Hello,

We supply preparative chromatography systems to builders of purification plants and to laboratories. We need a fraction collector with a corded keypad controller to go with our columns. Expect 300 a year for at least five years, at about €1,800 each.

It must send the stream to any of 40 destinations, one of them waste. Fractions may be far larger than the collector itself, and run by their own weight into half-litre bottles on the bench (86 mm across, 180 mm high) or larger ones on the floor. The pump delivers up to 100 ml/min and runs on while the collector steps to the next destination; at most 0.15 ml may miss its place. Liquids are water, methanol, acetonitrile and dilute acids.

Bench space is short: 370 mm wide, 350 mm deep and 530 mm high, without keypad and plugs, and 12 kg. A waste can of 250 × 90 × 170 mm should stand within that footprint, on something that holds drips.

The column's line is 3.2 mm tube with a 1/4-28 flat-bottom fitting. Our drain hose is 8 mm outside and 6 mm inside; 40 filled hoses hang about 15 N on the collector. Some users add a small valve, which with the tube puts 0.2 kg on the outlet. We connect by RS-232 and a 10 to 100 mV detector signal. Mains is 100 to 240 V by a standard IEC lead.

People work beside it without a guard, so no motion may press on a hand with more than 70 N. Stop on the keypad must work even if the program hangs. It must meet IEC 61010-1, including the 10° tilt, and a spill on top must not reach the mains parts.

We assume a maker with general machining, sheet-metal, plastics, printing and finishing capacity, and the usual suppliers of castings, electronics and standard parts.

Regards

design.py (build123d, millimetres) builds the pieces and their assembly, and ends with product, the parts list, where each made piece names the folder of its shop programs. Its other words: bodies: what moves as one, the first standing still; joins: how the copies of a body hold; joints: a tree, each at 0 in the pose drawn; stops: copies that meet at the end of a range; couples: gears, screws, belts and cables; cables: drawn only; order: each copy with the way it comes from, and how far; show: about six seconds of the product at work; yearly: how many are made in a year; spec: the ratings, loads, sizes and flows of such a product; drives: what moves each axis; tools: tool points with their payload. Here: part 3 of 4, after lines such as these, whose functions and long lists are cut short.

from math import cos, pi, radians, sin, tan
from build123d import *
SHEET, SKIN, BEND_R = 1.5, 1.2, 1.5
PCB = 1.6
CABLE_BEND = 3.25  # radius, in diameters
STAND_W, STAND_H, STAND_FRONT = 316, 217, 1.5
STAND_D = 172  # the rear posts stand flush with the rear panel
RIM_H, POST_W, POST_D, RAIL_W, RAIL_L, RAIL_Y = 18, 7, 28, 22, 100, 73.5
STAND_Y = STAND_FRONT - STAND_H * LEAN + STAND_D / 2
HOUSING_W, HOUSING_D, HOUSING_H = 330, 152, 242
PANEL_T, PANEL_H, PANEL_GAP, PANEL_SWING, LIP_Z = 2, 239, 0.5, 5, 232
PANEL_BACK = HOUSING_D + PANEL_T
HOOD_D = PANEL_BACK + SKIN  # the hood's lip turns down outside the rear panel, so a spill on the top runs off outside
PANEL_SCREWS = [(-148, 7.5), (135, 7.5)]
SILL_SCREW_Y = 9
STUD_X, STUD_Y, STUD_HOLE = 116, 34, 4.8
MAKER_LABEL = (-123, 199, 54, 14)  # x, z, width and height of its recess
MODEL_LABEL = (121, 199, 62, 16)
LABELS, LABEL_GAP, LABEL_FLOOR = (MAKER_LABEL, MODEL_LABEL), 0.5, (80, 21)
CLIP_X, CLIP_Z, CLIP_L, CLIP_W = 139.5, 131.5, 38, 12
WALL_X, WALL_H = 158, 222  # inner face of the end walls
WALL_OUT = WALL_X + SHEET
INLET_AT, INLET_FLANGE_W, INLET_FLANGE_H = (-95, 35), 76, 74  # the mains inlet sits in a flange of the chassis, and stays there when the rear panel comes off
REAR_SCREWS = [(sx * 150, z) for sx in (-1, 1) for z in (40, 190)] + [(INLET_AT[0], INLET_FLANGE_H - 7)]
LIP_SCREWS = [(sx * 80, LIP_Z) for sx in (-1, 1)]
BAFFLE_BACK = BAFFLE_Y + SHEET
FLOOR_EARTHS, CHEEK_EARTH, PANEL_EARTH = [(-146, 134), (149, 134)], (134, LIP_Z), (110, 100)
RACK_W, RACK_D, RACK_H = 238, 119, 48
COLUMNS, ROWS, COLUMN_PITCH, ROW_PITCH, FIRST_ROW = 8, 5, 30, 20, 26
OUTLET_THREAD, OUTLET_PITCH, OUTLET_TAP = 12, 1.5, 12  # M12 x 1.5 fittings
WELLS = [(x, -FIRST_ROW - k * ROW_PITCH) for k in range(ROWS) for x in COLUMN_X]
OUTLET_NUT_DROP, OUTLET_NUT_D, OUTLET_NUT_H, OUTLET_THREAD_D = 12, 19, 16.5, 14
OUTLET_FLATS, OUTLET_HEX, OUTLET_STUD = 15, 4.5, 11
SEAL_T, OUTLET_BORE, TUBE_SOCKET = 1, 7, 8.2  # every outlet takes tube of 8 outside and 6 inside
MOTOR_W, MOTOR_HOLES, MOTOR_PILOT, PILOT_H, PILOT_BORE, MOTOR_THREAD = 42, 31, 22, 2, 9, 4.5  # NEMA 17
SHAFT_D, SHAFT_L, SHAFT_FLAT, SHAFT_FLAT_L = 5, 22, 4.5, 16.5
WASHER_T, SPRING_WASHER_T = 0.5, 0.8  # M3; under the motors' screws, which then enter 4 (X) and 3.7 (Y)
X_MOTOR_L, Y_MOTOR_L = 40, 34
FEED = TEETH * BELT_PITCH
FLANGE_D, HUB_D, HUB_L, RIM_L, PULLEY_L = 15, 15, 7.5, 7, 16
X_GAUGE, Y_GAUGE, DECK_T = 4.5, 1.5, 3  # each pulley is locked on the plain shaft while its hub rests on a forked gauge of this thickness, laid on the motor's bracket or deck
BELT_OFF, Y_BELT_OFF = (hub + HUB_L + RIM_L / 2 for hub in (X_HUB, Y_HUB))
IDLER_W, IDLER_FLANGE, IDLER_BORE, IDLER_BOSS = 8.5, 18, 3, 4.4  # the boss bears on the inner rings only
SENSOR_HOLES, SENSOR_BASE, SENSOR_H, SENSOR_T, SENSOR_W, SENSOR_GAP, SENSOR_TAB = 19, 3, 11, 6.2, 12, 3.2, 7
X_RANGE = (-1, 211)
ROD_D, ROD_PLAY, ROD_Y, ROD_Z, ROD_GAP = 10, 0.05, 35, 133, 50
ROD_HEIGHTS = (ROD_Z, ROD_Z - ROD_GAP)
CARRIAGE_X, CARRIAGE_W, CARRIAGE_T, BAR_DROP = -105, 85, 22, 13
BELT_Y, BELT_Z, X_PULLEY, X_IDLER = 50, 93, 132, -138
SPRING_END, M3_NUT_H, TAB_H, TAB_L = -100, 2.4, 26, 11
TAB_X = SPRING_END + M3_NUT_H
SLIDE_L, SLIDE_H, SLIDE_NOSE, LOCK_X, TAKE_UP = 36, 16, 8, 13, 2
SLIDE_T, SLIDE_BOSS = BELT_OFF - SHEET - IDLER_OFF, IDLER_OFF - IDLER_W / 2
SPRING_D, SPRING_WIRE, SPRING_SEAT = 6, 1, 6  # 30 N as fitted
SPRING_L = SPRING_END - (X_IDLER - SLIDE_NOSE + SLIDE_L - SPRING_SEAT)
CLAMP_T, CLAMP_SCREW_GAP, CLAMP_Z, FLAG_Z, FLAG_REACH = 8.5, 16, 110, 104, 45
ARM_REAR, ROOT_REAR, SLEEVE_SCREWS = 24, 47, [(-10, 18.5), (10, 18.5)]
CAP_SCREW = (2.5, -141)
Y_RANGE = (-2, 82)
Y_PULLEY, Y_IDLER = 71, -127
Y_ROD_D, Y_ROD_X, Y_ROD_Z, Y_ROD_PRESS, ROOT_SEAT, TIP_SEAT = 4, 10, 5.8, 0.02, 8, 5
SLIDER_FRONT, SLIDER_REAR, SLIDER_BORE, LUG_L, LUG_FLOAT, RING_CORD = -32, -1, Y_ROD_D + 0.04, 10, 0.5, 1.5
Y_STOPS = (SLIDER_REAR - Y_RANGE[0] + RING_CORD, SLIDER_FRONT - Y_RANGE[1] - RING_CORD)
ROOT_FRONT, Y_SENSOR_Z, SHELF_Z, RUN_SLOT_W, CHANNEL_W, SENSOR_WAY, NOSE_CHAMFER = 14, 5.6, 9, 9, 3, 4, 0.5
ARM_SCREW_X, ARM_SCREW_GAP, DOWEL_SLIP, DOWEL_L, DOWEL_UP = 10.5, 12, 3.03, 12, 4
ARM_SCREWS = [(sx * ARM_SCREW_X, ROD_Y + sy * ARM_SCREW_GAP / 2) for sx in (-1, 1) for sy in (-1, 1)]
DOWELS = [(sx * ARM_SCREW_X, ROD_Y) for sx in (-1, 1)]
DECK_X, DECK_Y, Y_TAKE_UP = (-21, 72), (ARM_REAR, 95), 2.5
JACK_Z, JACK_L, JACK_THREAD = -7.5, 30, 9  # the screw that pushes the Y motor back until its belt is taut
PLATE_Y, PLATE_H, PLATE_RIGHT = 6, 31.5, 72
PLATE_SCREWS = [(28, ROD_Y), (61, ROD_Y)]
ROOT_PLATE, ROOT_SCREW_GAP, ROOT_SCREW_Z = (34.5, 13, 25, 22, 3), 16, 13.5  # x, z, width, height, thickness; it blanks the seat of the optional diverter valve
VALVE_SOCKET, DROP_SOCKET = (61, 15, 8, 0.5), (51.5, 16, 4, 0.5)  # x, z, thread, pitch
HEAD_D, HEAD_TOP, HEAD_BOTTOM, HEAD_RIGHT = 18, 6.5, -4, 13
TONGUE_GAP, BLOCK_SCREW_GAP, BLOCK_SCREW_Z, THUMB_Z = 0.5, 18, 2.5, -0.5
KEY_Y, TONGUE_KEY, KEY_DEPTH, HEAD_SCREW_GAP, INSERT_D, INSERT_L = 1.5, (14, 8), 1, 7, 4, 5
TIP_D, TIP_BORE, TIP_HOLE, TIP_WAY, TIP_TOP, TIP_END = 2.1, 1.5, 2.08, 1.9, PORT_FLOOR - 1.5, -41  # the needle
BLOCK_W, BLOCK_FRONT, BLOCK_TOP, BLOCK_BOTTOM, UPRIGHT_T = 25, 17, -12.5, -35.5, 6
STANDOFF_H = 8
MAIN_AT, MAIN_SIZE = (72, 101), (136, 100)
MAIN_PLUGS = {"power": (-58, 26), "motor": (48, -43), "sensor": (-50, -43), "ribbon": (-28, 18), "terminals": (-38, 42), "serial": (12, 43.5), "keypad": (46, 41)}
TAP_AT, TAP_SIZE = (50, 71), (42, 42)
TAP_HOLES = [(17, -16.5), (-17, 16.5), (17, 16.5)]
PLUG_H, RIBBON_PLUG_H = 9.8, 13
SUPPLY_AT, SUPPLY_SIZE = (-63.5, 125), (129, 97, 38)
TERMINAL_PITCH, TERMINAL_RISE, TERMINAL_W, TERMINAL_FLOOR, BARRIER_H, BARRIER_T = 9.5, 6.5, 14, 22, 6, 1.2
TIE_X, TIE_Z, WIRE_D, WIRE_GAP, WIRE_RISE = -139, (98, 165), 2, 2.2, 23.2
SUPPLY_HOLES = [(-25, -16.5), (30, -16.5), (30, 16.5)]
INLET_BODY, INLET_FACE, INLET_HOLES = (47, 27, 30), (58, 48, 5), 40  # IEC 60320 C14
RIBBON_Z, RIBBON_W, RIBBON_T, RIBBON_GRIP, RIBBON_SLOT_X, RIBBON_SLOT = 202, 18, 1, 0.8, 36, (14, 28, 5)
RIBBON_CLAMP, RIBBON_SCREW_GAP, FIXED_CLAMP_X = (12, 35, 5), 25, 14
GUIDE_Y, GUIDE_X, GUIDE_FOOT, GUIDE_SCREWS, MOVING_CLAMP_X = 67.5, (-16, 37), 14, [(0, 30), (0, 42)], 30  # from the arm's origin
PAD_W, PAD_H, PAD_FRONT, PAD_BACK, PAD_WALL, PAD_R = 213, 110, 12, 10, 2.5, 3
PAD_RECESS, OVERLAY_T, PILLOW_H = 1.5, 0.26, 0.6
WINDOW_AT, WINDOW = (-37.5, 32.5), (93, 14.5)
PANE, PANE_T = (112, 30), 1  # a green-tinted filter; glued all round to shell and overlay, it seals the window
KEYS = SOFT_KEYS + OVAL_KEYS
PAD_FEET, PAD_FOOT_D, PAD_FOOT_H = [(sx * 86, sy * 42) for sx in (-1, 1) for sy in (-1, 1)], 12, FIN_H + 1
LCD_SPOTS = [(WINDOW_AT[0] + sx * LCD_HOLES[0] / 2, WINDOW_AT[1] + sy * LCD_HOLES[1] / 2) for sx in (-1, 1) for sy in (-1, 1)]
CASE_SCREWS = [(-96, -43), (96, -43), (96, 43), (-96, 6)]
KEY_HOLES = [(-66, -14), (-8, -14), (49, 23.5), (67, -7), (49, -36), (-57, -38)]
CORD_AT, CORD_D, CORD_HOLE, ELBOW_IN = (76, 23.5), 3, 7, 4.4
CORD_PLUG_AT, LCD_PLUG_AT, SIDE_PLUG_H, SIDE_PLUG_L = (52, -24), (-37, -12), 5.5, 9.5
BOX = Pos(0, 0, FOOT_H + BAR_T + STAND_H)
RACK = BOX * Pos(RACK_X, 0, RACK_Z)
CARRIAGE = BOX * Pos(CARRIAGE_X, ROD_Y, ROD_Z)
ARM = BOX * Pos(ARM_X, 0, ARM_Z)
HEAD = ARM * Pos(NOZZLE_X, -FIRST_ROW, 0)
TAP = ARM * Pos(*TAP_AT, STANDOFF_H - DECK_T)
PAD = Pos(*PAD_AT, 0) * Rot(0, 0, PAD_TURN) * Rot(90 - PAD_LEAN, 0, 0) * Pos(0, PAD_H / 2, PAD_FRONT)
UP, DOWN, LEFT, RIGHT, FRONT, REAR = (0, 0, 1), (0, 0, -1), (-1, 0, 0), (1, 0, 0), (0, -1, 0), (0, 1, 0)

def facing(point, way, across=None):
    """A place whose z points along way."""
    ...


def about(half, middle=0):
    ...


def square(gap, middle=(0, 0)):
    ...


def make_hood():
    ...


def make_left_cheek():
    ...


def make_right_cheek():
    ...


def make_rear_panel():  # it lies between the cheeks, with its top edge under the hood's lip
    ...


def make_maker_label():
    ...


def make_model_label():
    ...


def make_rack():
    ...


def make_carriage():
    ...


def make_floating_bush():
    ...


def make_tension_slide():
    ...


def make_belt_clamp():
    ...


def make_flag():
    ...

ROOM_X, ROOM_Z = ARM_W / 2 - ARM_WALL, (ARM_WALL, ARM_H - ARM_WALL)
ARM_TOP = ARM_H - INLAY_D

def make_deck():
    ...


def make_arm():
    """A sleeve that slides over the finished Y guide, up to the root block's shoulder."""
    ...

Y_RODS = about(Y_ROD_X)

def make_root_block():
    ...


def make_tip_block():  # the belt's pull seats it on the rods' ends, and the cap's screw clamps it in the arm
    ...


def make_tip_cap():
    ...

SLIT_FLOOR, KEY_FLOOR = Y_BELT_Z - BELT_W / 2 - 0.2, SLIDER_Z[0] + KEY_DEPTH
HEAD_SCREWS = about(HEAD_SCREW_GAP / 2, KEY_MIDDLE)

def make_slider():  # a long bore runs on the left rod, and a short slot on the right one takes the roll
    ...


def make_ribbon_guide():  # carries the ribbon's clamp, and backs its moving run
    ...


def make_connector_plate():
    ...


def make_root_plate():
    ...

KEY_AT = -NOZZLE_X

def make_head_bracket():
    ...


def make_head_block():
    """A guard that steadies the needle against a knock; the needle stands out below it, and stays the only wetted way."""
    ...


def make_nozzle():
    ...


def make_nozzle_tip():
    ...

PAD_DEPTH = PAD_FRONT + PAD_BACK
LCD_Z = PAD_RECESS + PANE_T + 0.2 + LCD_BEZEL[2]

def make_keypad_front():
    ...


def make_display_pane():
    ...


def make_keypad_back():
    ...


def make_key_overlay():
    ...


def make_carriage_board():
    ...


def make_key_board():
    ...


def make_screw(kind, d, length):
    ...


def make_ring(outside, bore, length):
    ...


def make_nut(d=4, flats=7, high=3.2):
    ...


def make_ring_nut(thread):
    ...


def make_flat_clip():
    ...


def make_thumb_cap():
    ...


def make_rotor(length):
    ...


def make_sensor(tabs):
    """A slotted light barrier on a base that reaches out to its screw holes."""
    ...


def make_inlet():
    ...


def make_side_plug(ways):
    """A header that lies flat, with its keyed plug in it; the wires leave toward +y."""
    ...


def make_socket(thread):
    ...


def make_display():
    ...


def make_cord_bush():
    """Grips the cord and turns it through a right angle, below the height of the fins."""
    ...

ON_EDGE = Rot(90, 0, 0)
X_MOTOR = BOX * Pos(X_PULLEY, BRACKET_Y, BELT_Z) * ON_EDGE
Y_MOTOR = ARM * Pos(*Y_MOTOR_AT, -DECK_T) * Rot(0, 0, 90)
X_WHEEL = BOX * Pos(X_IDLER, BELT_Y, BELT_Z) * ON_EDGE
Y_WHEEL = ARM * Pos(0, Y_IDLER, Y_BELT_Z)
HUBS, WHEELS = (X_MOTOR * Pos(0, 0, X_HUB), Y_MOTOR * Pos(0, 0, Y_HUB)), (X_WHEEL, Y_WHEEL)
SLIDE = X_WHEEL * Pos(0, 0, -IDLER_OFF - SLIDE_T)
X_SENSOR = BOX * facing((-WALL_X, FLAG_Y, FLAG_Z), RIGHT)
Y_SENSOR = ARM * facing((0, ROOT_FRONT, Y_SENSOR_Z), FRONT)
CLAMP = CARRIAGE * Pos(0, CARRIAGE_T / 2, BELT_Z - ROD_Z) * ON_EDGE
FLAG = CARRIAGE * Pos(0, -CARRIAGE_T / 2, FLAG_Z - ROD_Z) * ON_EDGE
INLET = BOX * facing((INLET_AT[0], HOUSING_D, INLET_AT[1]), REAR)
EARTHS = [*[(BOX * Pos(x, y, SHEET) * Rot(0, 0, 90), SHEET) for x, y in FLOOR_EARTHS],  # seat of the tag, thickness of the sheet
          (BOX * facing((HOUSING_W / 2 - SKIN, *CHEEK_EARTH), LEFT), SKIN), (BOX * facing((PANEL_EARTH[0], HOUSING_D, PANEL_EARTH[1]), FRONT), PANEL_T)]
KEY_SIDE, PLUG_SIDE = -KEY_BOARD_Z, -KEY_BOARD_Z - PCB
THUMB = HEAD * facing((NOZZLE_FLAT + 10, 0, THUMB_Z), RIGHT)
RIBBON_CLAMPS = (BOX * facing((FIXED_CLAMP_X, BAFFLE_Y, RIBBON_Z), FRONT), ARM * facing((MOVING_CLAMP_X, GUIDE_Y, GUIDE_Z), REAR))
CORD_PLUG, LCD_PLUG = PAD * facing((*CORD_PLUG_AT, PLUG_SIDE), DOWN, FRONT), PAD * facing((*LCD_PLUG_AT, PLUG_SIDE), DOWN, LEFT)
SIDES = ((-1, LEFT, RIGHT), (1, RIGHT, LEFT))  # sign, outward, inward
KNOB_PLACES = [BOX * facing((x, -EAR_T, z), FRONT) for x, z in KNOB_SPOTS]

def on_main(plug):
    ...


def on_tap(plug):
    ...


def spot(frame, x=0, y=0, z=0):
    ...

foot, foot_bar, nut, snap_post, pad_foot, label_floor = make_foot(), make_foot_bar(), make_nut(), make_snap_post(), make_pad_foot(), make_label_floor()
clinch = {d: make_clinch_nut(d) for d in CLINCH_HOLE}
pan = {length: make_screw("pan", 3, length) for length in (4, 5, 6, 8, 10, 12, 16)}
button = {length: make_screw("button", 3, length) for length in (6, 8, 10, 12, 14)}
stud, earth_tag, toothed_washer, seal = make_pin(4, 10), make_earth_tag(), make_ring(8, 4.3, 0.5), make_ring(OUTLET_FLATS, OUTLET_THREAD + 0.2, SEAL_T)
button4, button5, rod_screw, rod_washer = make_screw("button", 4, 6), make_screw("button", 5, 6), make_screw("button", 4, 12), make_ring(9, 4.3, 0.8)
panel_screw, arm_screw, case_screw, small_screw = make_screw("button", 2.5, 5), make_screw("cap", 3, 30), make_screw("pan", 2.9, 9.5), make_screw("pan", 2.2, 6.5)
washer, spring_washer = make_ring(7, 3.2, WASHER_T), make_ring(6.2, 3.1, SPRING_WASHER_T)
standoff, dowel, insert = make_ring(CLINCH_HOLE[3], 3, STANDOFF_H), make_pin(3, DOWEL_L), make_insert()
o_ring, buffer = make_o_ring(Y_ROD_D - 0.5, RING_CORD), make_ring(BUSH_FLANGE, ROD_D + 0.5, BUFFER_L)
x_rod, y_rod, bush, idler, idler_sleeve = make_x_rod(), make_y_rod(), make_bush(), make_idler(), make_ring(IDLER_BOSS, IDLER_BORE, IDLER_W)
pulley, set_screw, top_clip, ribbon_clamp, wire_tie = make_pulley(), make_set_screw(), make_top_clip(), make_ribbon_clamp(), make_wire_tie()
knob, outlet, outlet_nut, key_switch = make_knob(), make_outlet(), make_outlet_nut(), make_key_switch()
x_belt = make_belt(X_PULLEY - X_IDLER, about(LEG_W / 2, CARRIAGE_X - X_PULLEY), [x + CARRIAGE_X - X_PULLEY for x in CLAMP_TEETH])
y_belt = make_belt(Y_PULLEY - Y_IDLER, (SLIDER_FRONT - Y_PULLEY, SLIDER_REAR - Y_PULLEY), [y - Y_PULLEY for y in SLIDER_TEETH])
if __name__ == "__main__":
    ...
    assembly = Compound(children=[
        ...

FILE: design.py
        Y_MOTOR * make_rotor(Y_MOTOR_L),  # Y rotor-1
        *[Y_MOTOR * Pos(x, y, DECK_T) * washer for x, y in square(MOTOR_HOLES)],  # Y motor washer
        *[Y_MOTOR * Pos(x, y, DECK_T + WASHER_T) * spring_washer for x, y in square(MOTOR_HOLES)],  # Spring washer
        *[Y_MOTOR * Pos(x, y, DECK_T + WASHER_T + SPRING_WASHER_T) * pan[8] for x, y in square(MOTOR_HOLES)],  # Y motor screw
        *[place * pulley for place in HUBS],  # Pulley
        *[place * facing((6, 0, HUB_L / 2), RIGHT) * set_screw for place in HUBS],  # Grub screw
        X_MOTOR * Pos(0, 0, BELT_OFF) * x_belt,  # X belt-1
        Y_MOTOR * Pos(0, 0, Y_BELT_OFF) * y_belt,  # Y belt-1
        ARM * facing((0, Y_PULLEY - MOTOR_W / 2 - JACK_L, JACK_Z), FRONT) * make_screw("cap", 3, JACK_L),  # Jack screw-1
        *[place * idler for place in WHEELS],  # Idler
        *[place * Pos(0, 0, -IDLER_W / 2) * idler_sleeve for place in WHEELS],  # Idler sleeve
        *[place * Pos(0, 0, IDLER_W / 2) * button[14] for place in WHEELS],  # Idler screw
        SLIDE * make_tension_slide(),  # Tension slide-1
        SLIDE * facing((LOCK_X, 0, -SHEET), DOWN) * clinch[3],  # Tensioner nut-1
        SLIDE * Pos(LOCK_X, 0, SLIDE_T) * washer,  # Lock washer-1
        SLIDE * Pos(LOCK_X, 0, SLIDE_T + WASHER_T) * make_screw("cap", 3, 14),  # Lock screw-1
        SLIDE * facing((SPRING_END - X_IDLER, 0, SLIDE_T / 2), LEFT) * make_ring(SPRING_D, SPRING_D - 2 * SPRING_WIRE, SPRING_L),  # Tension spring-1
        SLIDE * facing((TAB_X - X_IDLER, 0, SLIDE_T / 2), LEFT) * make_nut(3, 5.5, M3_NUT_H),  # Spring guide nut-1
        SLIDE * facing((TAB_X + SHEET - X_IDLER, 0, SLIDE_T / 2), RIGHT) * pan[10],  # Spring guide screw-1
        X_SENSOR * make_sensor([(x, 0) for x in about(SENSOR_HOLES / 2)]),  # Home sensor-1
        Y_SENSOR * make_sensor([(0, SENSOR_TAB)]),  # Y home sensor-1
        *[X_SENSOR * Pos(x, 0, SENSOR_BASE) * pan[6] for x in about(SENSOR_HOLES / 2)],  # X sensor screw
        Y_SENSOR * Pos(0, SENSOR_TAB, SENSOR_BASE) * pan[8],  # Y sensor screw-1
        *[BOX * facing((0, ROD_Y, z), RIGHT) * x_rod for z in ROD_HEIGHTS],  # X rod
        *[BOX * facing((-WALL_OUT, ROD_Y, z), LEFT) * rod_washer for z in ROD_HEIGHTS],  # Rod washer
        *[BOX * facing((-WALL_OUT - 0.8, ROD_Y, z), LEFT) * rod_screw for z in ROD_HEIGHTS],  # Rod screw
        *[BOX * facing((s * WALL_X, ROD_Y, ROD_Z), inward) * buffer for s, _, inward in SIDES],  # X buffer
        CARRIAGE * make_carriage(),  # Carriage-1
        *[CARRIAGE * facing((s * CARRIAGE_W / 2, 0, 0), outward) * bush for s, outward, _ in SIDES],  # Bush
        CARRIAGE * facing((0, 0, -ROD_GAP), RIGHT) * make_floating_bush(),  # Floating bush-1
        CLAMP * make_belt_clamp(),  # Belt clamp-1
        *[CLAMP * facing((x, CLAMP_Z - BELT_Z, -CLAMP_T), DOWN) * pan[16] for x in about(CLAMP_SCREW_GAP / 2)],  # Clamp screw
        FLAG * make_flag(),  # Flag-1
        *[FLAG * Pos(x, 0, SHEET) * pan[6] for x in about(CLAMP_SCREW_GAP / 2)],  # Flag screw
        *[ARM * Pos(x, y, DOWEL_UP - DOWEL_L) * dowel for x, y in DOWELS],  # Dowel
        ARM * make_deck(),  # Deck-1
        *[TAP * Pos(x, y, -STANDOFF_H) * standoff for x, y in TAP_HOLES],  # Deck standoff
        TAP * make_carriage_board(),  # Carriage board-1
        *[TAP * Pos(x, y, PCB) * pan[6] for x, y in TAP_HOLES],  # Carriage board screw
        ARM * make_connector_plate(),  # Connector plate-1
        *[ARM * Pos(x, y, SHEET) * pan[12] for x, y in PLATE_SCREWS],  # Plate screw
        ARM * facing((VALVE_SOCKET[0], PLATE_Y, VALVE_SOCKET[1]), FRONT) * make_socket(VALVE_SOCKET[2]),  # Valve socket-1
        ARM * facing((DROP_SOCKET[0], PLATE_Y, DROP_SOCKET[1]), FRONT) * make_socket(DROP_SOCKET[2]),  # Drop socket-1
        ARM * facing((VALVE_SOCKET[0], PLATE_Y + SHEET, VALVE_SOCKET[1]), REAR) * make_ring_nut(VALVE_SOCKET[2]),  # Valve socket nut-1
        ARM * facing((DROP_SOCKET[0], PLATE_Y + SHEET, DROP_SOCKET[1]), REAR) * make_ring_nut(DROP_SOCKET[2]),  # Drop socket nut-1
        *[ARM * facing((x, PLATE_Y + SHEET, ROOT_SCREW_Z), REAR) * clinch[3] for x in about(ROOT_SCREW_GAP / 2, ROOT_PLATE[0])],  # Root plate nut
        ARM * Pos(ROOT_PLATE[0], PLATE_Y, ROOT_PLATE[1]) * ON_EDGE * make_root_plate(),  # Root plate-1
        *[ARM * facing((x, PLATE_Y - ROOT_PLATE[4], ROOT_SCREW_Z), FRONT) * button[6] for x in about(ROOT_SCREW_GAP / 2, ROOT_PLATE[0])],  # Root plate screw
        ARM * make_arm(),  # Arm-1
        *[ARM * Pos(x, y, ARM_TOP) * button[8] for x, y in SLEEVE_SCREWS],  # Sleeve screw
        ARM * make_root_block(),  # Root block-1
        *[ARM * Pos(x, y, ROOM_Z[1]) * arm_screw for x, y in ARM_SCREWS],  # Arm screw
        ARM * make_ribbon_guide(),  # Ribbon guide-1
        *[ARM * Pos(x, y, ROOM_Z[1] + SHEET) * pan[8] for x, y in GUIDE_SCREWS],  # Guide screw
        ARM * make_tip_block(),  # Tip block-1
        ARM * make_tip_cap(),  # Tip cap-1
        ARM * facing((*CAP_SCREW, 0), DOWN) * make_screw("pan", 4, 16),  # Cap screw-1
        *[ARM * facing((x, Y_STOPS[0] + ROOT_SEAT, Y_ROD_Z), FRONT) * y_rod for x in Y_RODS],  # Y rod
        *[ARM * facing((Y_RODS[0], y, Y_ROD_Z), REAR) * o_ring for y in (Y_STOPS[0] - RING_CORD / 2, Y_STOPS[1] + RING_CORD / 2)],  # Y buffer
        ARM * make_slider(),  # Slider-1
        *[ARM * facing((0, y, KEY_FLOOR), DOWN) * insert for y in HEAD_SCREWS],  # Slider insert
        HEAD * make_head_bracket(),  # Head bracket-1
        *[HEAD * facing((KEY_AT, y, HEAD_BOTTOM), DOWN) * button[12] for y in about(HEAD_SCREW_GAP / 2, KEY_Y)],  # Head screw
        HEAD * make_head_block(),  # Head block-1
        *[HEAD * facing((x, HEAD_D / 2 + UPRIGHT_T, BLOCK_SCREW_Z), REAR) * button[10] for x in about(BLOCK_SCREW_GAP / 2)],  # Block screw
        HEAD * make_nozzle(),  # Nozzle-1
        HEAD * make_nozzle_tip(),  # Nozzle tip-1
        THUMB * make_screw("cap", 3, 10),  # Thumbscrew-1
        THUMB * make_thumb_cap(),  # Thumb cap-1
        BOX * make_hood(),  # Hood-1
        BOX * Pos(-HOUSING_W / 2, 0, 0) * make_left_cheek(),  # Left cheek-1
        BOX * Pos(HOUSING_W / 2, 0, 0) * make_right_cheek(),  # Right cheek-1
        *[BOX * Pos(x, 2 * SKIN, z) * ON_EDGE * label_floor for x, z, *_ in LABELS],  # Label floor
        *[BOX * facing((x, 0, z), FRONT) * panel_screw for x, z in PANEL_SCREWS],  # Front screw
        BOX * facing((0, SILL_SCREW_Y, -SKIN), DOWN) * make_screw("cap", 4, 6),  # Sill screw-1
        *[BOX * Pos(x, STUD_Y, HOUSING_H) * top_clip for x in about(STUD_X)],  # Top clip
        BOX * Pos(CLIP_X, 0, CLIP_Z) * ON_EDGE * make_flat_clip(),  # Front clip-1
        BOX * Pos(MAKER_LABEL[0], SKIN, MAKER_LABEL[1]) * ON_EDGE * make_maker_label(),  # Maker label-1
        BOX * Pos(MODEL_LABEL[0], SKIN, MODEL_LABEL[1]) * ON_EDGE * make_model_label(),  # Model label-1
        BOX * Pos(0, PANEL_BACK, 0) * ON_EDGE * make_rear_panel(),  # Rear panel-1
        *[BOX * facing((x, HOUSING_D, z), FRONT) * clinch[4] for x, z in LIP_SCREWS],  # Lip nut
        *[BOX * facing((x, PANEL_BACK, z), REAR) * button4 for x, z in REAR_SCREWS],  # Rear screw
        *[BOX * facing((x, HOOD_D, z), REAR) * button4 for x, z in LIP_SCREWS],  # Lip screw
        INLET * make_inlet(),  # Mains inlet-1
        *[INLET * facing((0, y, -SHEET), DOWN) * clinch[3] for y in about(INLET_HOLES / 2)],  # Inlet nut
        *[INLET * Pos(0, y, 2.5) * pan[6] for y in about(INLET_HOLES / 2)],  # Inlet screw
        RACK * make_rack(),  # Rack-1
        *[place * knob for place in KNOB_PLACES],  # Rack knob

        *[RACK * Pos(x, y, -RACK_H - SEAL_T) * seal for x, y in WELLS],  # Outlet seal
        *[RACK * Pos(x, y, -RACK_H - SEAL_T) * outlet for x, y in WELLS],  # Outlet
        *[RACK * Pos(x, y, -RACK_H - OUTLET_NUT_DROP) * outlet_nut for x, y in WELLS],  # Outlet nut
        PAD * make_keypad_front(),  # Keypad front-1
        PAD * make_keypad_back(),  # Keypad back-1
        *[PAD * Pos(x, y, -PAD_DEPTH) * pad_foot for x, y in PAD_FEET],  # Keypad foot
        PAD * Pos(*WINDOW_AT, -PAD_RECESS - PANE_T) * make_display_pane(),  # Display pane-1
        PAD * Pos(0, 0, -PAD_RECESS) * make_key_overlay(),  # Key overlay-1
        PAD * Pos(*WINDOW_AT, -LCD_Z) * make_display(),  # Display-1
        *[PAD * facing((x, y, -LCD_Z - PCB), DOWN) * small_screw for x, y in LCD_SPOTS],  # Display screw
        PAD * Pos(0, 0, PLUG_SIDE) * make_key_board(),  # Key board-1
        *[PAD * Pos(x, y, KEY_SIDE) * key_switch for x, y in KEYS],  # Key switch
        CORD_PLUG * make_side_plug(6),  # Cord plug-1
        LCD_PLUG * make_side_plug(10),  # Display plug-1
        *[PAD * facing((x, y, PLUG_SIDE), DOWN) * small_screw for x, y in KEY_HOLES],  # Key board screw
        PAD * facing((*CORD_AT, -PAD_DEPTH), DOWN) * make_cord_bush(),  # Cord bush-1
        *[PAD * facing((x, y, -PAD_FRONT - PAD_WALL), DOWN) * case_screw for x, y in CASE_SCREWS],  # Case screw
    ])


# ---------------------------------------------------------------- cables
def run(d, corners, body="frame"):
    """Points and directions along straight stretches, joined by bends of over three diameters."""
    ways = [(b - a).normalized() for a, b in zip(corners, corners[1:])]
    points = [(corners[0], ways[0])]
    for corner, a, b in zip(corners[1:], ways, ways[1:]):
        back = CABLE_BEND * d * tan(radians(a.get_angle(b)) / 2)
        points += [(corner - a * back, a), (corner + b * back, b)]
    points.append((corners[-1], ways[-1]))
    return [[body, list(p), list(w)] for k, (p, w) in enumerate(points) if not k or (p - points[k - 1][0]).length > 0.5]


def lead(d, colour, frame, *corners, body="frame", cores=1):
    return {"d": d, "cores": cores, "finish": colour + " plastic", "through": run(d, [c if isinstance(c, Vector) else spot(frame, *c) for c in corners], body)}


def into(place, rise, high=PLUG_H, x=0):
    """The last two corners of a lead that comes down into a plug."""
    return spot(place, x, 0, high + rise), spot(place, x, 0, high)


def coil(start, rise, arch, fall, radius=4.5, pitch=7, steps=6):
    """A coiled cord that rises from start, arches to the rear and hangs down."""
    length = rise + pi * arch + fall

    def point(s):
        a = min(max(s - rise, 0) / arch, pi)
        out = Vector(0, -cos(a), sin(a))
        spine = start + Vector(0, arch, min(s, rise) - max(s - rise - pi * arch, 0)) + out * arch
        r, turn = radius * min(s / pitch, (length - s) / pitch, 1), 2 * pi * s / pitch
        return spine + out * (r * cos(turn)) + Vector(r * sin(turn), 0, 0)

    marks = [k * pitch / steps for k in range(steps // 2, int(length / pitch * steps) - steps // 2)]
    return [["frame", list(point(s)), list((point(s + 0.01) - point(s - 0.01)).normalized())] for s in marks]


SUPPLY_END, SUPPLY_TOP, WIRE_Y = SUPPLY_AT[0] - SUPPLY_SIZE[0] / 2, SUPPLY_AT[1] + SUPPLY_SIZE[1] / 2, BAFFLE_BACK + WIRE_RISE
TERMINALS = {pole: (SUPPLY_END + TERMINAL_W / 2, WIRE_Y, SUPPLY_AT[1] + TERMINAL_RISE + (2 - k) * TERMINAL_PITCH) for k, pole in enumerate(("+", "-", "E", "N", "L"))}
INLET_SIDE = INLET_AT[0] - INLET_BODY[0] / 2
EARTH_LOOP, PANEL_LOOP = 74, 170  # heights of the service loops
OUTER_WIRE, INNER_WIRE = about(WIRE_GAP / 2, TIE_X)
TAGS, BONDS, HOOD_TAGS, PANEL_TAGS = ([spot(seat, x, 0, 9) for x in about(8.6)] for seat, _ in EARTHS)


def supply_wire(pole, colour, x, *corners):
    return lead(WIRE_D, colour, BOX, TERMINALS[pole], (x, WIRE_Y, TERMINALS[pole][2]), *corners)


def low_wire(pole, colour, x, rise, pin):
    """24 V goes up through its own tie and over the supply, away from the mains."""
    over = SUPPLY_TOP + rise
    return supply_wire(pole, colour, x, (x, WIRE_Y, over), (spot(on_main("power"), pin).X, WIRE_Y, over), *into(on_main("power"), 20, x=pin))


def mains_wire(pole, colour, x, rise):
    """Mains goes down through its own tie, which keeps a loosened end from the 24 V terminals."""
    return supply_wire(pole, colour, x, (x, WIRE_Y, INLET_AT[1] + rise), (INLET_SIDE, WIRE_Y, INLET_AT[1] + rise))


def inlet_earth():
    """It rises in a loop, and so takes strain last if the inlet is drawn out."""
    low, middle = INLET_AT[1] - 8, (INLET_SIDE + TAGS[1].X) / 2
    return lead(WIRE_D, "green", BOX, *[(x, TAGS[1].Y, z) for x, z in ((INLET_SIDE, low), (middle, low), (middle, EARTH_LOOP), (TAGS[1].X, EARTH_LOOP))], TAGS[1])


def earth_link():
    (x, y, high), low = TERMINALS["-"], TERMINALS["E"][2]
    return lead(1.4, "black", BOX, *[(u, y + 2, z) for u, z in ((x, high), (SUPPLY_END - 6, high), (SUPPLY_END - 6, low), (x, low))])


def keypad_cord():
    gripped = ELBOW_IN - PAD_DEPTH
    corner, start = (spot(PAD, CORD_AT[0], v, gripped - CABLE_BEND * CORD_D) for v in (CORD_AT[1], PAD_H / 2 - 4))
    rise, arch, fall = 2, 10, 86
    end, post, socket = start + Vector(0, 2 * arch, rise - fall), STAND_W / 2 - RAIL_W, on_main("keypad")
    behind, lying = STAND_Y + STAND_D / 2 + 4, CORD_D / 2
    tail = [end, Vector(end.X, end.Y, lying), Vector(end.X, behind, lying), Vector(post, behind, lying), Vector(post, behind, 170), spot(socket, 30, 42, -30), spot(socket, 0, 42, 6.5), spot(socket, 0, 16, 6.5)]
    return {"d": CORD_D, "cores": 6, "finish": "#8c8a96 plastic", "through": run(CORD_D, [spot(PAD, *CORD_AT, gripped), corner, start]) + coil(start, rise, arch, fall) + run(CORD_D, tail)}


def from_side(place, ahead):
    """The first two corners of a lead that leaves a flat plug."""
    return [spot(place, 0, SIDE_PLUG_L + y, SIDE_PLUG_H / 2) for y in (0, ahead)]


def ribbon():
    """One rolling loop, on edge, between the clamp on the carriage's guide and the clamp on the baffle."""
    fixed, moving = (spot(place, 0, 0, RIBBON_GRIP / 2) for place in RIBBON_CLAMPS)
    top, radius = spot(on_tap("ribbon"), 0, 0, RIBBON_PLUG_H), (fixed.Y - moving.Y) / 2
    turn = moving - Vector(RIBBON_CLAMP[0], 0, 0)
    carried = run(RIBBON_T, [Vector(top.X, moving.Y, top.Z), Vector(top.X, moving.Y, moving.Z), moving - Vector(RIBBON_CLAMP[0] / 2, 0, 0)], "carriage")
    loop = [["frame", list(turn), LEFT], ["frame", list(turn + Vector(-radius, radius, 0)), REAR], ["frame", list(turn + Vector(0, 2 * radius, 0)), RIGHT]]
    lifted = [fixed + Vector(x, y, 0) for x, y in ((-RIBBON_CLAMP[0] / 2, 0), (RIBBON_CLAMP[0] / 2 + 2, 0), (RIBBON_CLAMP[0] + 3, -5), (RIBBON_SLOT_X - FIXED_CLAMP_X, -5))]
    behind = spot(BOX, RIBBON_SLOT_X, MAIN_AT[1] + MAIN_PLUGS["ribbon"][1], RIBBON_Z)
    return {"d": RIBBON_T, "cores": 14, "finish": "dark grey plastic", "through": carried + loop + run(RIBBON_T, [*lifted, behind, *into(on_main("ribbon"), 130, RIBBON_PLUG_H)])}


# Mains: 100 to 240 V, 1.4 A, from the fused and switched inlet to the supply's covered terminals (brown, blue); earth from the inlet to its stud and on to the supply (green).
# Inlet, supply and earth stud are all fast to the chassis: no mains wire goes to a cover.
# From a second stud in the chassis, an earth lead each goes to hood and rear panel; the stand is earthed by its four bolts, on masked seats.
# 24 V, 3.2 A: from the supply to the main board (red, black), its 0 V linked to earth at the supply.
# Drive 24 V: through the stop relay and a soft-start switch (1.4 A of inrush at most) to both stepper drivers (limited to 0.7 A a phase by fixed resistors), and through a resettable 0.35 A fuse to the valve switch (0.2 A).
# The controller reads this rail back on both sides of the soft-start switch.
# 5 V, 0.5 A: from the main board's regulator, for controller, relays, sensors and keypad.
# X motor: its driver, four-core lead. X home sensor: input of the controller, three-core lead.
# Y motor (its driver), Y home sensor, valve socket and drop socket: by the 14-way ribbon to the carriage board, then a lead each.
# Keypad: 5 V, a serial line and the RUN line by the coiled cord. The STOP key, or a pulled cord, takes RUN low, and without any program a latch disables both drivers, drops the stop relay and opens the soft-start switch.
# The mains switch cuts everything. No brakes, no fan.
CABLES = [
    low_wire("+", "red", INNER_WIRE, 7.5, -1.25),
    low_wire("-", "black", OUTER_WIRE, 7.5 + WIRE_GAP, 1.25),
    mains_wire("N", "blue", OUTER_WIRE, 0),
    mains_wire("L", "brown", INNER_WIRE, 8),
    supply_wire("E", "green", TAGS[0].X, TAGS[0] + Vector(0, 0, 12), TAGS[0]),
    earth_link(),
    inlet_earth(),
    lead(2, "green", BOX, BONDS[0], (BONDS[0].X, BONDS[0].Y, 40), (HOOD_TAGS[0].X - 12, BONDS[0].Y, LIP_Z), HOOD_TAGS[0]),
    # The rear panel's only lead, long enough for the panel to stand on the bench
    lead(2, "green", BOX, BONDS[1], (BONDS[1].X, BONDS[1].Y, PANEL_LOOP), (PANEL_TAGS[1].X, 120, PANEL_LOOP), (PANEL_TAGS[1].X, 120, PANEL_EARTH[1]), PANEL_TAGS[1]),
    lead(3, "black", X_MOTOR, (0, -MOTOR_W / 2, 4 - X_MOTOR_L), (0, -MOTOR_W / 2 - 25, 4 - X_MOTOR_L), *into(on_main("motor"), 22), cores=4),
    lead(2, "grey", X_SENSOR, (0, -SENSOR_T / 2, 1.5), (0, -FLAG_Z + 36, 1.5), *into(on_main("sensor"), 16), cores=3),
    lead(2.4, "black", ARM, (MOTOR_W / 2, Y_PULLEY, -33), (TAP_AT[0] - 10, Y_PULLEY, -33), (DECK_X[1] + 3, 80, -33), (DECK_X[1] + 3, 80, 26), *into(on_tap("motor"), 9.6), body="carriage", cores=4),
    lead(2, "grey", ARM, (0, ROOT_FRONT, Y_SENSOR_Z), (0, 56, Y_SENSOR_Z), (22, 56, Y_SENSOR_Z), (22, 56, 26), *into(on_tap("sensor"), 9.6), body="carriage", cores=3),
    lead(2, "red", ARM, (VALVE_SOCKET[0], PLATE_Y + 8, VALVE_SOCKET[1]), (VALVE_SOCKET[0], 26, VALVE_SOCKET[1]), (TAP_AT[0] - 3.5, 42, 30), *into(on_tap("valve"), 13.6), body="carriage", cores=2),
    lead(2, "grey", ARM, (DROP_SOCKET[0], PLATE_Y + 8, DROP_SOCKET[1]), (DROP_SOCKET[0], 20, DROP_SOCKET[1]), (TAP_AT[0] + 7, 42, 25), *into(on_tap("drop"), 8.6), body="carriage", cores=3),
    lead(1, "grey", PAD, *from_side(LCD_PLUG, 5), (LCD_PLUG_AT[0], 9, -16.5), (LCD_PLUG_AT[0], 18, -16.5), (LCD_PLUG_AT[0], 18, -LCD_Z - PCB), cores=10),
    # The cord's cores, long enough to be plugged in with the case open
    lead(1, "grey", PAD, *from_side(CORD_PLUG, 30), (28, 5, -14.2), (*CORD_AT, -14.2), (*CORD_AT, ELBOW_IN - PAD_DEPTH), cores=6),
    ribbon(),
    keypad_cord(),
]


# ---------------------------------------------------------------- product
def each(name, last, first=1):
    return [f"{name}-{k}" for k in range(first, last + 1)]


def made(name, material, finish=None, **more):
    return {name: {"folder": name.lower().replace(" ", "_"), "material": material, **({"finish": finish} if finish else {}), **more}}


def bought(what, *names, **more):
    return {name: {"bought": what, **more} for name in names}


def thread(d, pitch, start, end, male=False):
    return {"male": male, "d": d, "pitch": pitch, "from": list(start), "to": list(end)}


def put(copies, way=None, travel=30, **more):
    copies = [copies] if isinstance(copies, str) else copies
    return {"put": copies, **({"from": list(way), "travel": travel} if way else {}), **more}


def joined(copies, to, how):
    return [[copy, to, how] for copy in copies]


def wheel_steps(k, way):
    return [put([f"Idler-{k}", f"Idler sleeve-{k}"], way), put(f"Idler screw-{k}", way)]


def ribbon_steps(k, far, near):
    """The ribbon is laid under the clamp at its mark."""
    return [put(each("Ribbon nut", 2 * k, 2 * k - 1), far), put(f"Ribbon clamp-{k}", near), put(each("Ribbon screw", 2 * k, 2 * k - 1), near)]


def earth_steps(k, far, near):
    return [put(f"Earth stud-{k}", far), put(f"Earth tag-{k}", near), put(f"Toothed washer-{k}", near), put(f"Earth nut-{k}", near)]


def pulley_steps(k, way, across):
    """The pulley goes down onto its gauge, which is drawn out once the grub screw is tight."""
    return [put(f"Pulley-{k}", way), put(f"Grub screw-{k}", across, 10)]


STEEL, ZINC, ALU, PLATE_ALU, ACETAL = "steel DC01", "galvanised steel DX51D", "aluminium 6061-T6", "aluminium 5052-H32", "acetal (POM)"
IVORY, GREY, BLACK, BEIGE, CREAM, SHELL = "#dedcd8 paint", "#b9b7b3 paint", "#18181b anodised", "#aaa48f plastic", "#e4dcc0 plastic", "#e9e5e0 plastic"
X_STEPPER = "NEMA 17 hybrid stepper motor 42 x 40, 1.8 deg, 0.36 N m, 1 A, 24 V, plain shaft 5 x 22 with a flat"
Y_STEPPER = "NEMA 17 hybrid stepper motor 42 x 34, 1.8 deg, 0.22 N m, 1 A, 24 V, plain shaft 5 x 22 with a flat"
MOTOR_THREADS = [thread(3, 0.5, (x, y, 0), (x, y, -MOTOR_THREAD)) for x, y in square(MOTOR_HOLES)]
FACE, BEHIND = list(spot(PAD, 0, 0, 1) - spot(PAD)), list(spot(PAD) - spot(PAD, 0, 0, 1))
STUD_THREAD = thread(OUTLET_THREAD, OUTLET_PITCH, (0, 0, 0), (0, 0, OUTLET_STUD), True)
LAST_X, LAST_Y = (COLUMNS - 1) * COLUMN_PITCH, (ROWS - 1) * ROW_PITCH

product = {
    "name": "Preparative fraction collector with keypad",
    "yearly": 300,
    "pieces": {
        **made("Base tray", STEEL, GREY), **made("Tray floor", STEEL, GREY), **made("Side frame", STEEL, GREY), **made("Right side frame", STEEL, GREY), **made("Foot bar", ALU, BLACK),
        **made("Hood", STEEL, IVORY), **made("Left cheek", STEEL, IVORY), **made("Right cheek", STEEL, IVORY), **made("Rear panel", STEEL, IVORY),
        **made("Chassis", ZINC, "zinc steel"), **made("Baffle", STEEL, "#18181b paint"),
        **made("Maker label", "PET", "#f0ece8 plastic"), **made("Model label", "PET", "#f0ece8 plastic"),
        **made("Rack", "PP", BEIGE),
        **made("X rod", "stainless steel 303"), **made("Carriage", ALU, BLACK), **made("Floating bush", ACETAL, "black plastic"),
        **made("Motor bracket", ZINC, "zinc steel"), **made("Idler bracket", ZINC, "zinc steel"), **made("Flag", ZINC, "zinc steel"),
        **made("Tension slide", ALU), **made("Belt clamp", ACETAL, "black plastic"),
        **made("Ribbon guide", STEEL, "#18181b paint"), **made("Ribbon clamp", ACETAL, "black plastic"),
        **made("Deck", PLATE_ALU, BLACK), **made("Connector plate", STEEL, "#2b2b2b paint"), **made("Root plate", ACETAL, "#dedbd0 plastic"),
        **made("Arm", "aluminium 6063-T6", "#26252b anodised"), **made("Root block", ALU), **made("Tip block", ALU), **made("Tip cap", ALU, "#0e0e0e anodised"), **made("Slider", ACETAL, "black plastic"),
        **made("Head bracket", ALU, BLACK), **made("Head block", "PP", CREAM), **made("Nozzle tip", "stainless steel 316"),
        **made("Nozzle", "PPS-GF40", CREAM),
        **made("Keypad front", "ABS", SHELL), **made("Keypad back", "ABS", SHELL), **made("Key overlay", "PET", "#e6e4df plastic"), **made("Display pane", "PET", "clear #1f4d17 plastic"),
        **made("Main board", "FR4"), **made("Carriage board", "FR4"), **made("Key board", "FR4"),
        **made("Label floor", STEEL, IVORY),
        **bought("CLINCH M5", "Stand nut"), **bought("CLINCH M4", "Knob nut", "Flange nut", "Sill nut", "Bracket nut", "Lip nut"),
        **bought("CLINCH M3", "Bonding nut", "Baffle nut", "Sensor nut", "Tensioner nut", "Root plate nut", "Inlet nut", "Ribbon nut"), **bought("CLINCH M2.5", "Front nut"),
        **bought("STANDOFF M3x8", "Main standoff", "Deck standoff"), **bought("STUD M4x10", "Earth stud"),
        **bought("ISO4032 M4", "Foot nut", finish="blackened steel"), **bought("ISO4032 M4", "Earth nut"), **bought("ISO4032 M3", "Spring guide nut"),
        **bought("ISO7045 M3x4", "Bonding screw"), **bought("ISO7045 M3x5", "Supply screw", finish="blackened steel"), **bought("ISO7045 M3x5", "Baffle screw"), **bought("ISO7045 M3x10", "Spring guide screw"),
        **bought("ISO7045 M3x6", "Main board screw", "X motor screw", "X sensor screw", "Flag screw", "Carriage board screw", "Inlet screw"),
        **bought("ISO7045 M3x8", "Y motor screw", "Y sensor screw", "Ribbon screw", "Guide screw"), **bought("ISO7045 M3x12", "Plate screw"), **bought("ISO4762 M3x14", "Lock screw"), **bought("ISO7089 M3", "Lock washer"),
        **bought("ISO7045 M3x16", "Clamp screw"), **bought("ISO7045 M4x16", "Cap screw", finish="blackened steel"),
        **bought("ISO7380 M2.5x5", "Front screw", finish="blackened steel"), **bought("ISO7380 M3x6", "Root plate screw"),
        **bought("ISO7380 M3x10", "Block screw"), **bought("ISO7380 M3x12", "Head screw"), **bought("ISO7380 M4x6", "Bracket screw", "Rear screw", "Lip screw"),
        **bought("ISO7380 M5x6", "Stand screw"), **bought("ISO7380 M4x12", "Rod screw", "Foot bar screw"), **bought("ISO7089 M4", "Rod washer"),
        **bought("ISO7380 M3x8", "Sleeve screw", finish="blackened steel"), **bought("ISO7380 M3x14", "Idler screw"), **bought("INSERT M3x5", "Slider insert"),
        **bought("ISO4762 M3x30", "Arm screw", "Jack screw", finish="blackened steel"), **bought("ISO4762 M3x10", "Thumbscrew", finish="blackened steel"),
        **bought("ISO4762 M4x6", "Sill screw", finish="blackened steel"), **bought("ISO4026 M3x4", "Grub screw"), **bought("ISO2338 3x12", "Dowel"),
        **bought("TAPPING 2.9x9.5", "Case screw"), **bought("TAPPING 2.2x6.5", "Display screw", "Key board screw"),
        **bought("ORING 3.5x1.5", "Y buffer"), **bought("FOOT 12x10", "Keypad foot", finish="grey rubber"),
        **bought("PTFE sealing washer 12.2 x 15 x 1", "Outlet seal", material="PTFE", finish="white plastic", grams=0.13),
        **bought("self-adhesive rubber buffer ring 10.5 x 18 x 8.5", "X buffer", material="rubber NBR", finish="black rubber", grams=2),
        **bought("flanged plain bush 10 x 12 x 17, steel-backed, PTFE-lined", "Bush", finish="zinc steel", grams=5),
        **bought("linear shaft 4 h6 x 131, hardened and ground stainless steel", "Y rod", material="stainless steel 420", finish="steel", grams=13),
        **bought("GT2 idler, 20 teeth, on two ball bearings, bore 3", "Idler", material=ALU, finish="aluminium", grams=3),
        **bought("GT2 idler, 20 teeth, on two ball bearings, bore 3", "Idler sleeve", finish="steel", grams=0.5),
        **bought("ISO7089 M3", "X motor washer", "Y motor washer"), **bought("spring lock washer DIN 127 B 3", "Spring washer", material="spring steel", finish="zinc steel", grams=0.1),
        **bought("compression spring, wire 1, 6 across, free length 19.5, 8 active coils, 8.8 N/mm", "Tension spring", material="stainless spring steel 301", finish="steel", grams=1),
        **bought("rubber foot 16 x 5 with M4 x 6 stud", "Foot", material="rubber", finish="black rubber", grams=2, threads=[thread(4, 0.7, (0, 0, 0), (0, 0, 6), True)]),
        **bought("snap-in blanking plug for a 5 mm hole", "Rim plug", material="PA6", finish="#b9b7b3 plastic", grams=0.2),
        **bought("push-mount nylon board support, 6.5 high, for a 4.8 mm hole in the sheet and a 3.2 hole in a 1.6 board", "Snap post", material="PA6", finish="#ece9e4 plastic", grams=0.2),
        **bought("push-mount tube clip for a 4.8 mm hole", "Top clip", material="PA6", finish="#ece9e4 plastic", grams=0.5),
        **bought("self-adhesive flat cable clip 38 x 12", "Front clip", material="PVC", finish="#85858e plastic", grams=2),
        **bought("knurled knob 14 with M4 x 18 stud", "Rack knob", material="PA6", finish="#cfc9b8 plastic", grams=3, threads=[thread(4, 0.7, (0, 0, 0), (0, 0, -18), True)]),
        **bought("press-on knurled cap 13 for an M3 socket screw", "Thumb cap", material=ACETAL, finish=CREAM, grams=0.8),
        **bought("straight compression fitting, M12 x 1.5 stud, for 8 x 6 tube", "Outlet", material="PP", finish="#8d8873 plastic", grams=3.2,
                 threads=[STUD_THREAD, thread(OUTLET_THREAD_D, 1, (0, 0, -OUTLET_HEX), (0, 0, SEAL_T - OUTLET_NUT_DROP - 10), True)]),
        **bought("ribbed compression nut M14 x 1 with sealing cone, for 8 x 6 tube", "Outlet nut", material="PP", finish=BEIGE, grams=2.2, threads=[thread(OUTLET_THREAD_D, 1, (0, 0, 0), (0, 0, -10))]),
        **bought(X_STEPPER, "X motor", finish="#3a3a3c paint", grams=260, threads=MOTOR_THREADS), **bought(X_STEPPER, "X rotor", finish="steel", grams=18),
        **bought(Y_STEPPER, "Y motor", finish="#3a3a3c paint", grams=200, threads=MOTOR_THREADS), **bought(Y_STEPPER, "Y rotor", finish="steel", grams=16),
        **bought("GT2 timing pulley, 20 teeth, bore 5", "Pulley", material=ALU, finish="aluminium", grams=5, threads=[thread(3, 0.5, (HUB_D / 2, 0, HUB_L / 2), (SHAFT_D / 2, 0, HUB_L / 2))]),
        **bought("GT2 timing belt 6 wide, open, cut to 568", "X belt", material="rubber CR", finish="black rubber", grams=5),
        **bought("GT2 timing belt 6 wide, open, cut to 424", "Y belt", material="rubber CR", finish="black rubber", grams=4),
        **bought("slotted optical sensor 5 V 20 mA, gap 3.2, two side tabs, with lead", "Home sensor", material="PC", finish="black plastic", grams=2),
        **bought("slotted optical sensor 5 V 20 mA, gap 3.2, one tab, with lead", "Y home sensor", material="PC", finish="black plastic", grams=2),
        **bought("enclosed power supply 100-240 V to 24 V 3.2 A 75 W", "Power supply", finish="aluminium", grams=410, threads=[thread(3, 0.5, (x, -z, 0), (x, -z, 6)) for x, z in SUPPLY_HOLES]),
        **bought("clip-on terminal cover for the power supply", "Terminal cover", material="PC V0", finish="clear", grams=1),
        **bought("push-mount stand-off wire tie for a 4.8 mm hole", "Wire tie", material="PA6 V0", finish="white plastic", grams=0.6),
        **bought("IEC C14 mains inlet 250 V 6 A with two-pole switch and 5 x 20 fuse T2A", "Mains inlet", material="PA6-GF30 V0", finish="black plastic", grams=40),
        **bought("toothed lock washer DIN 6798 A 4.3", "Toothed washer", material="spring steel", finish="zinc steel", grams=0.1),
        **bought("double earth tag M4", "Earth tag", material="brass C260", finish="brass", grams=1),
        **bought("JST XH 2-way header with plug, 3 A", "Two-way plug", material="PA6", finish="white plastic", grams=0.5),
        **bought("JST XH 3-way header with plug, 3 A", "Three-way plug", material="PA6", finish="white plastic", grams=0.6),
        **bought("JST XH 4-way header with plug, 3 A", "Motor plug", material="PA6", finish="white plastic", grams=0.8),
        **bought("JST PH 6-way side-entry header with plug, 2 A", "Cord plug", material="PA6", finish="white plastic", grams=0.5),
        **bought("JST PH 10-way side-entry header with plug, 2 A", "Display plug", material="PA6", finish="white plastic", grams=1),
        **bought("14-way box header with IDC ribbon plug and strain relief, 1.5 A", "Ribbon plug", material="PBT-GF30", finish="black plastic", grams=4),
        **bought("pluggable terminal block, 10 ways at 3.81, 8 A", "Terminal block", material="PA6", finish="green plastic", grams=10),
        **bought("DE-9 socket, right angle", "Serial socket", finish="steel", grams=8),
        **bought("RJ12 socket, right angle", "Keypad socket", material="PBT-GF30", finish="black plastic", grams=3),
        **bought("RJ12 plug", "Keypad plug", material="PC", finish="clear", grams=1),
        **bought("M8 panel socket in black-plated brass, 2 poles, 24 V 1 A", "Valve socket", material="brass C360", finish="#1c1c1e paint", grams=3, threads=[thread(*VALVE_SOCKET[2:], (0, 0, 0), (0, 0, -8), True)]),
        **bought("sub-miniature panel jack, 3 poles, M4", "Drop socket", finish="#35514c plastic", grams=1, threads=[thread(*DROP_SOCKET[2:], (0, 0, 0), (0, 0, -8), True)]),
        **bought("slotted ring nut M8 x 0.5", "Valve socket nut", material="brass C360", finish="brass", grams=1, threads=[thread(*VALVE_SOCKET[2:], (0, 0, 0), (0, 0, 3))]),
        **bought("slotted ring nut M4 x 0.5", "Drop socket nut", material="brass C360", finish="brass", grams=0.5, threads=[thread(*DROP_SOCKET[2:], (0, 0, 0), (0, 0, 3))]),
        **bought("LCD module 2 x 24 characters, 5 V 0.4 W", "Display", finish="#1f4d17 plastic", grams=45),
        **bought("tactile switch 6 x 6 x 7, 1.6 N, 12 V 50 mA", "Key switch", material="PA6", finish="black plastic", grams=0.3),
        **bought("right-angle strain relief bush for a 3 mm cord and a 7 mm hole", "Cord bush", material="TPE", finish="grey rubber", grams=0.5),
        **bought("oval grommet for a 14 x 28 opening in 1.5 sheet", "Ribbon grommet", material="rubber", finish="black rubber", grams=1),
    },
    "bodies": {
        "frame": [],
        "carriage": ["Carriage-1", *each("Bush", 2), "Floating bush-1", "Belt clamp-1", *each("Clamp screw", 2), "Flag-1", *each("Flag screw", 2), *each("Dowel", 2), "Deck-1",
                     *each("Deck standoff", 3), "Carriage board-1", *each("Carriage board screw", 3), "Two-way plug-2", *each("Three-way plug", 3, 2), "Motor plug-2", "Ribbon plug-2",
                     "Connector plate-1", *each("Plate screw", 2), "Valve socket-1", "Drop socket-1", "Valve socket nut-1", "Drop socket nut-1",
                     "Root plate-1", *each("Root plate nut", 2), *each("Root plate screw", 2), "Y motor-1", *each("Y motor washer", 4), *each("Spring washer", 4), *each("Y motor screw", 4),
                     "Arm-1", *each("Sleeve screw", 2), "Root block-1", *each("Arm screw", 4), "Tip block-1", "Tip cap-1", "Cap screw-1", *each("Y rod", 2), *each("Y buffer", 2),
                     "Y home sensor-1", "Y sensor screw-1", "Y belt-1", "Jack screw-1", "Idler sleeve-2", "Idler screw-2",
                     "Ribbon guide-1", *each("Guide screw", 2), "Ribbon clamp-2", *each("Ribbon nut", 4, 3), *each("Ribbon screw", 4, 3)],
        "head": ["Slider-1", *each("Slider insert", 2), "Head bracket-1", *each("Head screw", 2), "Head block-1", *each("Block screw", 2), "Nozzle-1", "Nozzle tip-1", "Thumbscrew-1", "Thumb cap-1"],
        "X rotor": ["X rotor-1", "Pulley-1", "Grub screw-1"],
        "Y rotor": ["Y rotor-1", "Pulley-2", "Grub screw-2"],
        "X idler": ["Idler-1"],
        "Y idler": ["Idler-2"],
    },
    "joins": [
        *joined(["Tray floor-1", "Side frame-1", "Right side frame-1"], "Base tray-1", "weld"),  # TIG, ground flush: each side frame along its whole foot and up both rims; the floor tight all round, so that its recess holds drips
        *joined(["Left cheek-1", "Right cheek-1"], "Hood-1", "weld"),  # TIG, tight along brow, top and lip, stitched down the front, and ground flush
        *joined(each("Label floor", 2), "Hood-1", "weld"),  # TIG, from inside, at both ends
        *joined(each("Stand nut", 2), "Side frame-1", "press"), *joined(each("Stand nut", 4, 3), "Right side frame-1", "press"),
        *joined([*each("Knob nut", 4), *each("Flange nut", len(REAR_SCREWS)), "Sill nut-1", *each("Front nut", 2), *each("Sensor nut", 2), *each("Inlet nut", 2),
                 *each("Main standoff", 3), *each("Earth stud", 2)], "Chassis-1", "press"),
        ["Bonding nut-1", "Base tray-1", "press"], *joined([*each("Lip nut", 2), "Earth stud-4"], "Rear panel-1", "press"), *joined(each("Root plate nut", 2), "Connector plate-1", "press"),
        *joined([*each("Bracket nut", 2), "Tensioner nut-1"], "Idler bracket-1", "press"), *joined(each("Bracket nut", 4, 3), "Motor bracket-1", "press"),
        ["Earth stud-3", "Right cheek-1", "press"], *joined(each("Deck standoff", 3), "Deck-1", "press"),
        *joined([*each("Bush", 2), *each("Dowel", 2)], "Carriage-1", "press"),
        *joined([*each("Baffle nut", 4), *each("Ribbon nut", 2)], "Baffle-1", "press"), *joined(each("Ribbon nut", 4, 3), "Ribbon guide-1", "press"),
        *joined(each("Y rod", 2), "Root block-1", "press"), *joined(each("Slider insert", 2), "Slider-1", "press"),
        ["Nozzle tip-1", "Nozzle-1", "press"],  # up to a shoulder, below the port's floor
        ["Thumb cap-1", "Thumbscrew-1", "press"],
        ["Rim plug-1", "Base tray-1", "snap"], *joined(each("Top clip", 2), "Hood-1", "snap"), ["Cord bush-1", "Keypad back-1", "snap"], ["Keypad plug-1", "Keypad socket-1", "snap"],
        *joined(["Ribbon grommet-1", *each("Wire tie", 2)], "Baffle-1", "snap"), ["Terminal cover-1", "Power supply-1", "clamp"],
        *joined(each("Snap post", 2), "Chassis-1", "snap"), *joined(each("Snap post", 2), "Main board-1", "snap"),
        ["Maker label-1", "Label floor-1", "glue"], ["Model label-1", "Label floor-2", "glue"], ["Front clip-1", "Hood-1", "glue"],
        *joined(each("X buffer", 2), "Chassis-1", "glue"), *joined(each("Keypad foot", 4), "Keypad back-1", "glue"),
        *joined(["Key overlay-1", "Display pane-1"], "Keypad front-1", "glue"), ["Key overlay-1", "Display pane-1", "glue"],
        *joined(["Two-way plug-1", "Three-way plug-1", "Motor plug-1", "Ribbon plug-1", "Terminal block-1", "Serial socket-1", "Keypad socket-1"], "Main board-1", "solder"),
        *joined(["Two-way plug-2", *each("Three-way plug", 3, 2), "Motor plug-2", "Ribbon plug-2"], "Carriage board-1", "solder"),
        *joined([*each("Key switch", len(KEYS)), "Cord plug-1", "Display plug-1"], "Key board-1", "solder"),
    ],
    "joints": [
        {"name": "X", "type": "slide", "on": "frame", "moves": "carriage", "at": list(spot(CARRIAGE)), "axis": RIGHT, "range": X_RANGE},
        {"name": "Y", "type": "slide", "on": "carriage", "moves": "head", "at": list(spot(ARM, Y_RODS[0], -FIRST_ROW, Y_ROD_Z)), "axis": FRONT, "range": Y_RANGE},
        {"name": "X rotor", "type": "hinge", "on": "frame", "moves": "X rotor", "at": list(spot(X_MOTOR)), "axis": REAR},
        {"name": "X idler", "type": "hinge", "on": "frame", "moves": "X idler", "at": list(spot(X_WHEEL)), "axis": REAR},
        {"name": "Y rotor", "type": "hinge", "on": "carriage", "moves": "Y rotor", "at": list(spot(Y_MOTOR)), "axis": UP},
        {"name": "Y idler", "type": "hinge", "on": "carriage", "moves": "Y idler", "at": list(spot(Y_WHEEL)), "axis": UP},
    ],
    "stops": [
        {"joint": "X", "at": X_RANGE[0], "between": ["Bush-1", "X buffer-1"]}, {"joint": "X", "at": X_RANGE[1], "between": ["Bush-2", "X buffer-2"]},
        {"joint": "Y", "at": Y_RANGE[0], "between": ["Slider-1", "Y buffer-1"]}, {"joint": "Y", "at": Y_RANGE[1], "between": ["Slider-1", "Y buffer-2"]},
    ],
    "couples": [
        {"follows": "X rotor", "drive": "X", "ratio": 360 / FEED, "between": ["Pulley-1", "Belt clamp-1"], "belt": "X belt-1"},
        {"follows": "X idler", "drive": "X rotor", "between": ["Idler-1", "Pulley-1"], "belt": "X belt-1"},
        {"follows": "Y rotor", "drive": "Y", "ratio": 360 / FEED, "between": ["Pulley-2", "Slider-1"], "belt": "Y belt-1"},
        {"follows": "Y idler", "drive": "Y rotor", "between": ["Idler-2", "Pulley-2"], "belt": "Y belt-1"},
    ],
    "drives": [  # peak: holding torque over the pulley's pitch radius; rated: what is left of it at 375 rpm; both at 0.7 A a phase
        {"joint": "X", "by": ["X motor-1", "X rotor-1"], "rated": 21, "peak": 40, "speed": 250, "brake": False},
        {"joint": "Y", "by": ["Y motor-1", "Y rotor-1"], "rated": 14, "peak": 24, "speed": 250, "brake": False},
    ],
    "tools": [{"on": "Nozzle-1", "at": list(spot(HEAD, 0, 0, TIP_END)), "payload_kg": 0.2}],
    "cables": CABLES,
    "order": [
        {"group": "stand", "steps": [
            put("Base tray-1"), put("Tray floor-1", DOWN), put("Side frame-1", LEFT), put("Right side frame-1", RIGHT),
            put(each("Stand nut", 4), DOWN), put("Bonding nut-1", REAR), put(each("Foot bar", 2), DOWN), put(each("Foot bar screw", 4), DOWN), put(each("Foot", 4), DOWN),
            put(each("Foot nut", 2), path=[[0, 0, 8], [30, 0, 30]]), put(each("Foot nut", 4, 3), path=[[0, 0, 8], [-30, 0, 30]]), put(["Rim plug-1", "Bonding screw-1"], path=[[0, -10, 0], [0, -20, 30]])]},
        put("@stand"),
        {"group": "chassis", "steps": [
            put("Chassis-1"), put([*each("Knob nut", 4), *each("Front nut", 2)], REAR), put([*each("Flange nut", len(REAR_SCREWS)), *each("Inlet nut", 2)], FRONT), put("Sill nut-1", UP),
            put(each("Sensor nut", 2), LEFT), put("X buffer-1", RIGHT), put("X buffer-2", LEFT),
            put(each("Main standoff", 3), DOWN), put(each("Snap post", 2), UP), *earth_steps(1, DOWN, UP), *earth_steps(2, DOWN, UP)]},
        put("@chassis", UP), put(each("Stand screw", 4), UP),
        {"group": "main board", "steps": [put("Main board-1"), put(["Two-way plug-1", "Three-way plug-1", "Motor plug-1", "Ribbon plug-1", "Terminal block-1", "Serial socket-1", "Keypad socket-1"], UP)]},
        put("@main board", UP, 230), put(each("Main board screw", 3), UP),
        put("Home sensor-1", RIGHT), put(each("X sensor screw", 2), RIGHT),
        # Each rod slides in through the right wall until its spigot seats in the left one
        put("Floating bush-1", UP), put("X rod-2", RIGHT, 330),
        {"group": "carriage", "steps": [put("Carriage-1"), put("Bush-1", LEFT), put("Bush-2", RIGHT), put(each("Dowel", 2), UP)]},
        put("@carriage", UP, 170), put("X rod-1", RIGHT, 330), put(each("Rod washer", 2), LEFT), put(each("Rod screw", 2), LEFT),
        put("Flag-1", path=[[24, 0, 0], [0, -40, 0]]), put(each("Flag screw", 2), FRONT),
        {"group": "X drive", "steps": [
            put("Motor bracket-1"), put(each("Bracket nut", 4, 3), LEFT, 10), put(["X motor-1", "X rotor-1"], REAR),
            put(each("X motor washer", 4), FRONT), put(each("X motor screw", 4), FRONT), *pulley_steps(1, FRONT, RIGHT)]},
        put("@X drive", path=[[-12, 0, 0], [0, 0, 150]]), put(each("Bracket screw", 4, 3), RIGHT),
        {"group": "slide", "steps": [put("Tension slide-1"), *wheel_steps(1, FRONT), put("Tension spring-1", RIGHT)]},
        {"group": "tensioner", "steps": [
            put("Idler bracket-1"), put(each("Bracket nut", 2), RIGHT, 10), put("Tensioner nut-1", REAR), put("@slide", FRONT), put("Spring guide nut-1", FRONT), put("Spring guide screw-1", RIGHT),
            put("Lock washer-1", FRONT), put("Lock screw-1", FRONT)]},  # the lock screw stays slack until the spring has tensioned the belt
        put("@tensioner", path=[[0, 4, 0], [0, 0, 150]]), put(each("Bracket screw", 2), LEFT),
        {"group": "baffle", "steps": [
            put("Baffle-1"), put(each("Baffle nut", 2), RIGHT), put(each("Baffle nut", 4, 3), LEFT), *ribbon_steps(1, REAR, FRONT), put("Ribbon grommet-1", FRONT),
            put("Power supply-1", REAR), put(each("Supply screw", 3), FRONT), put(["Terminal cover-1", *each("Wire tie", 2)], REAR)]},
        put("@baffle", UP, 230), put(each("Baffle screw", 2), LEFT), put(each("Baffle screw", 4, 3), RIGHT),
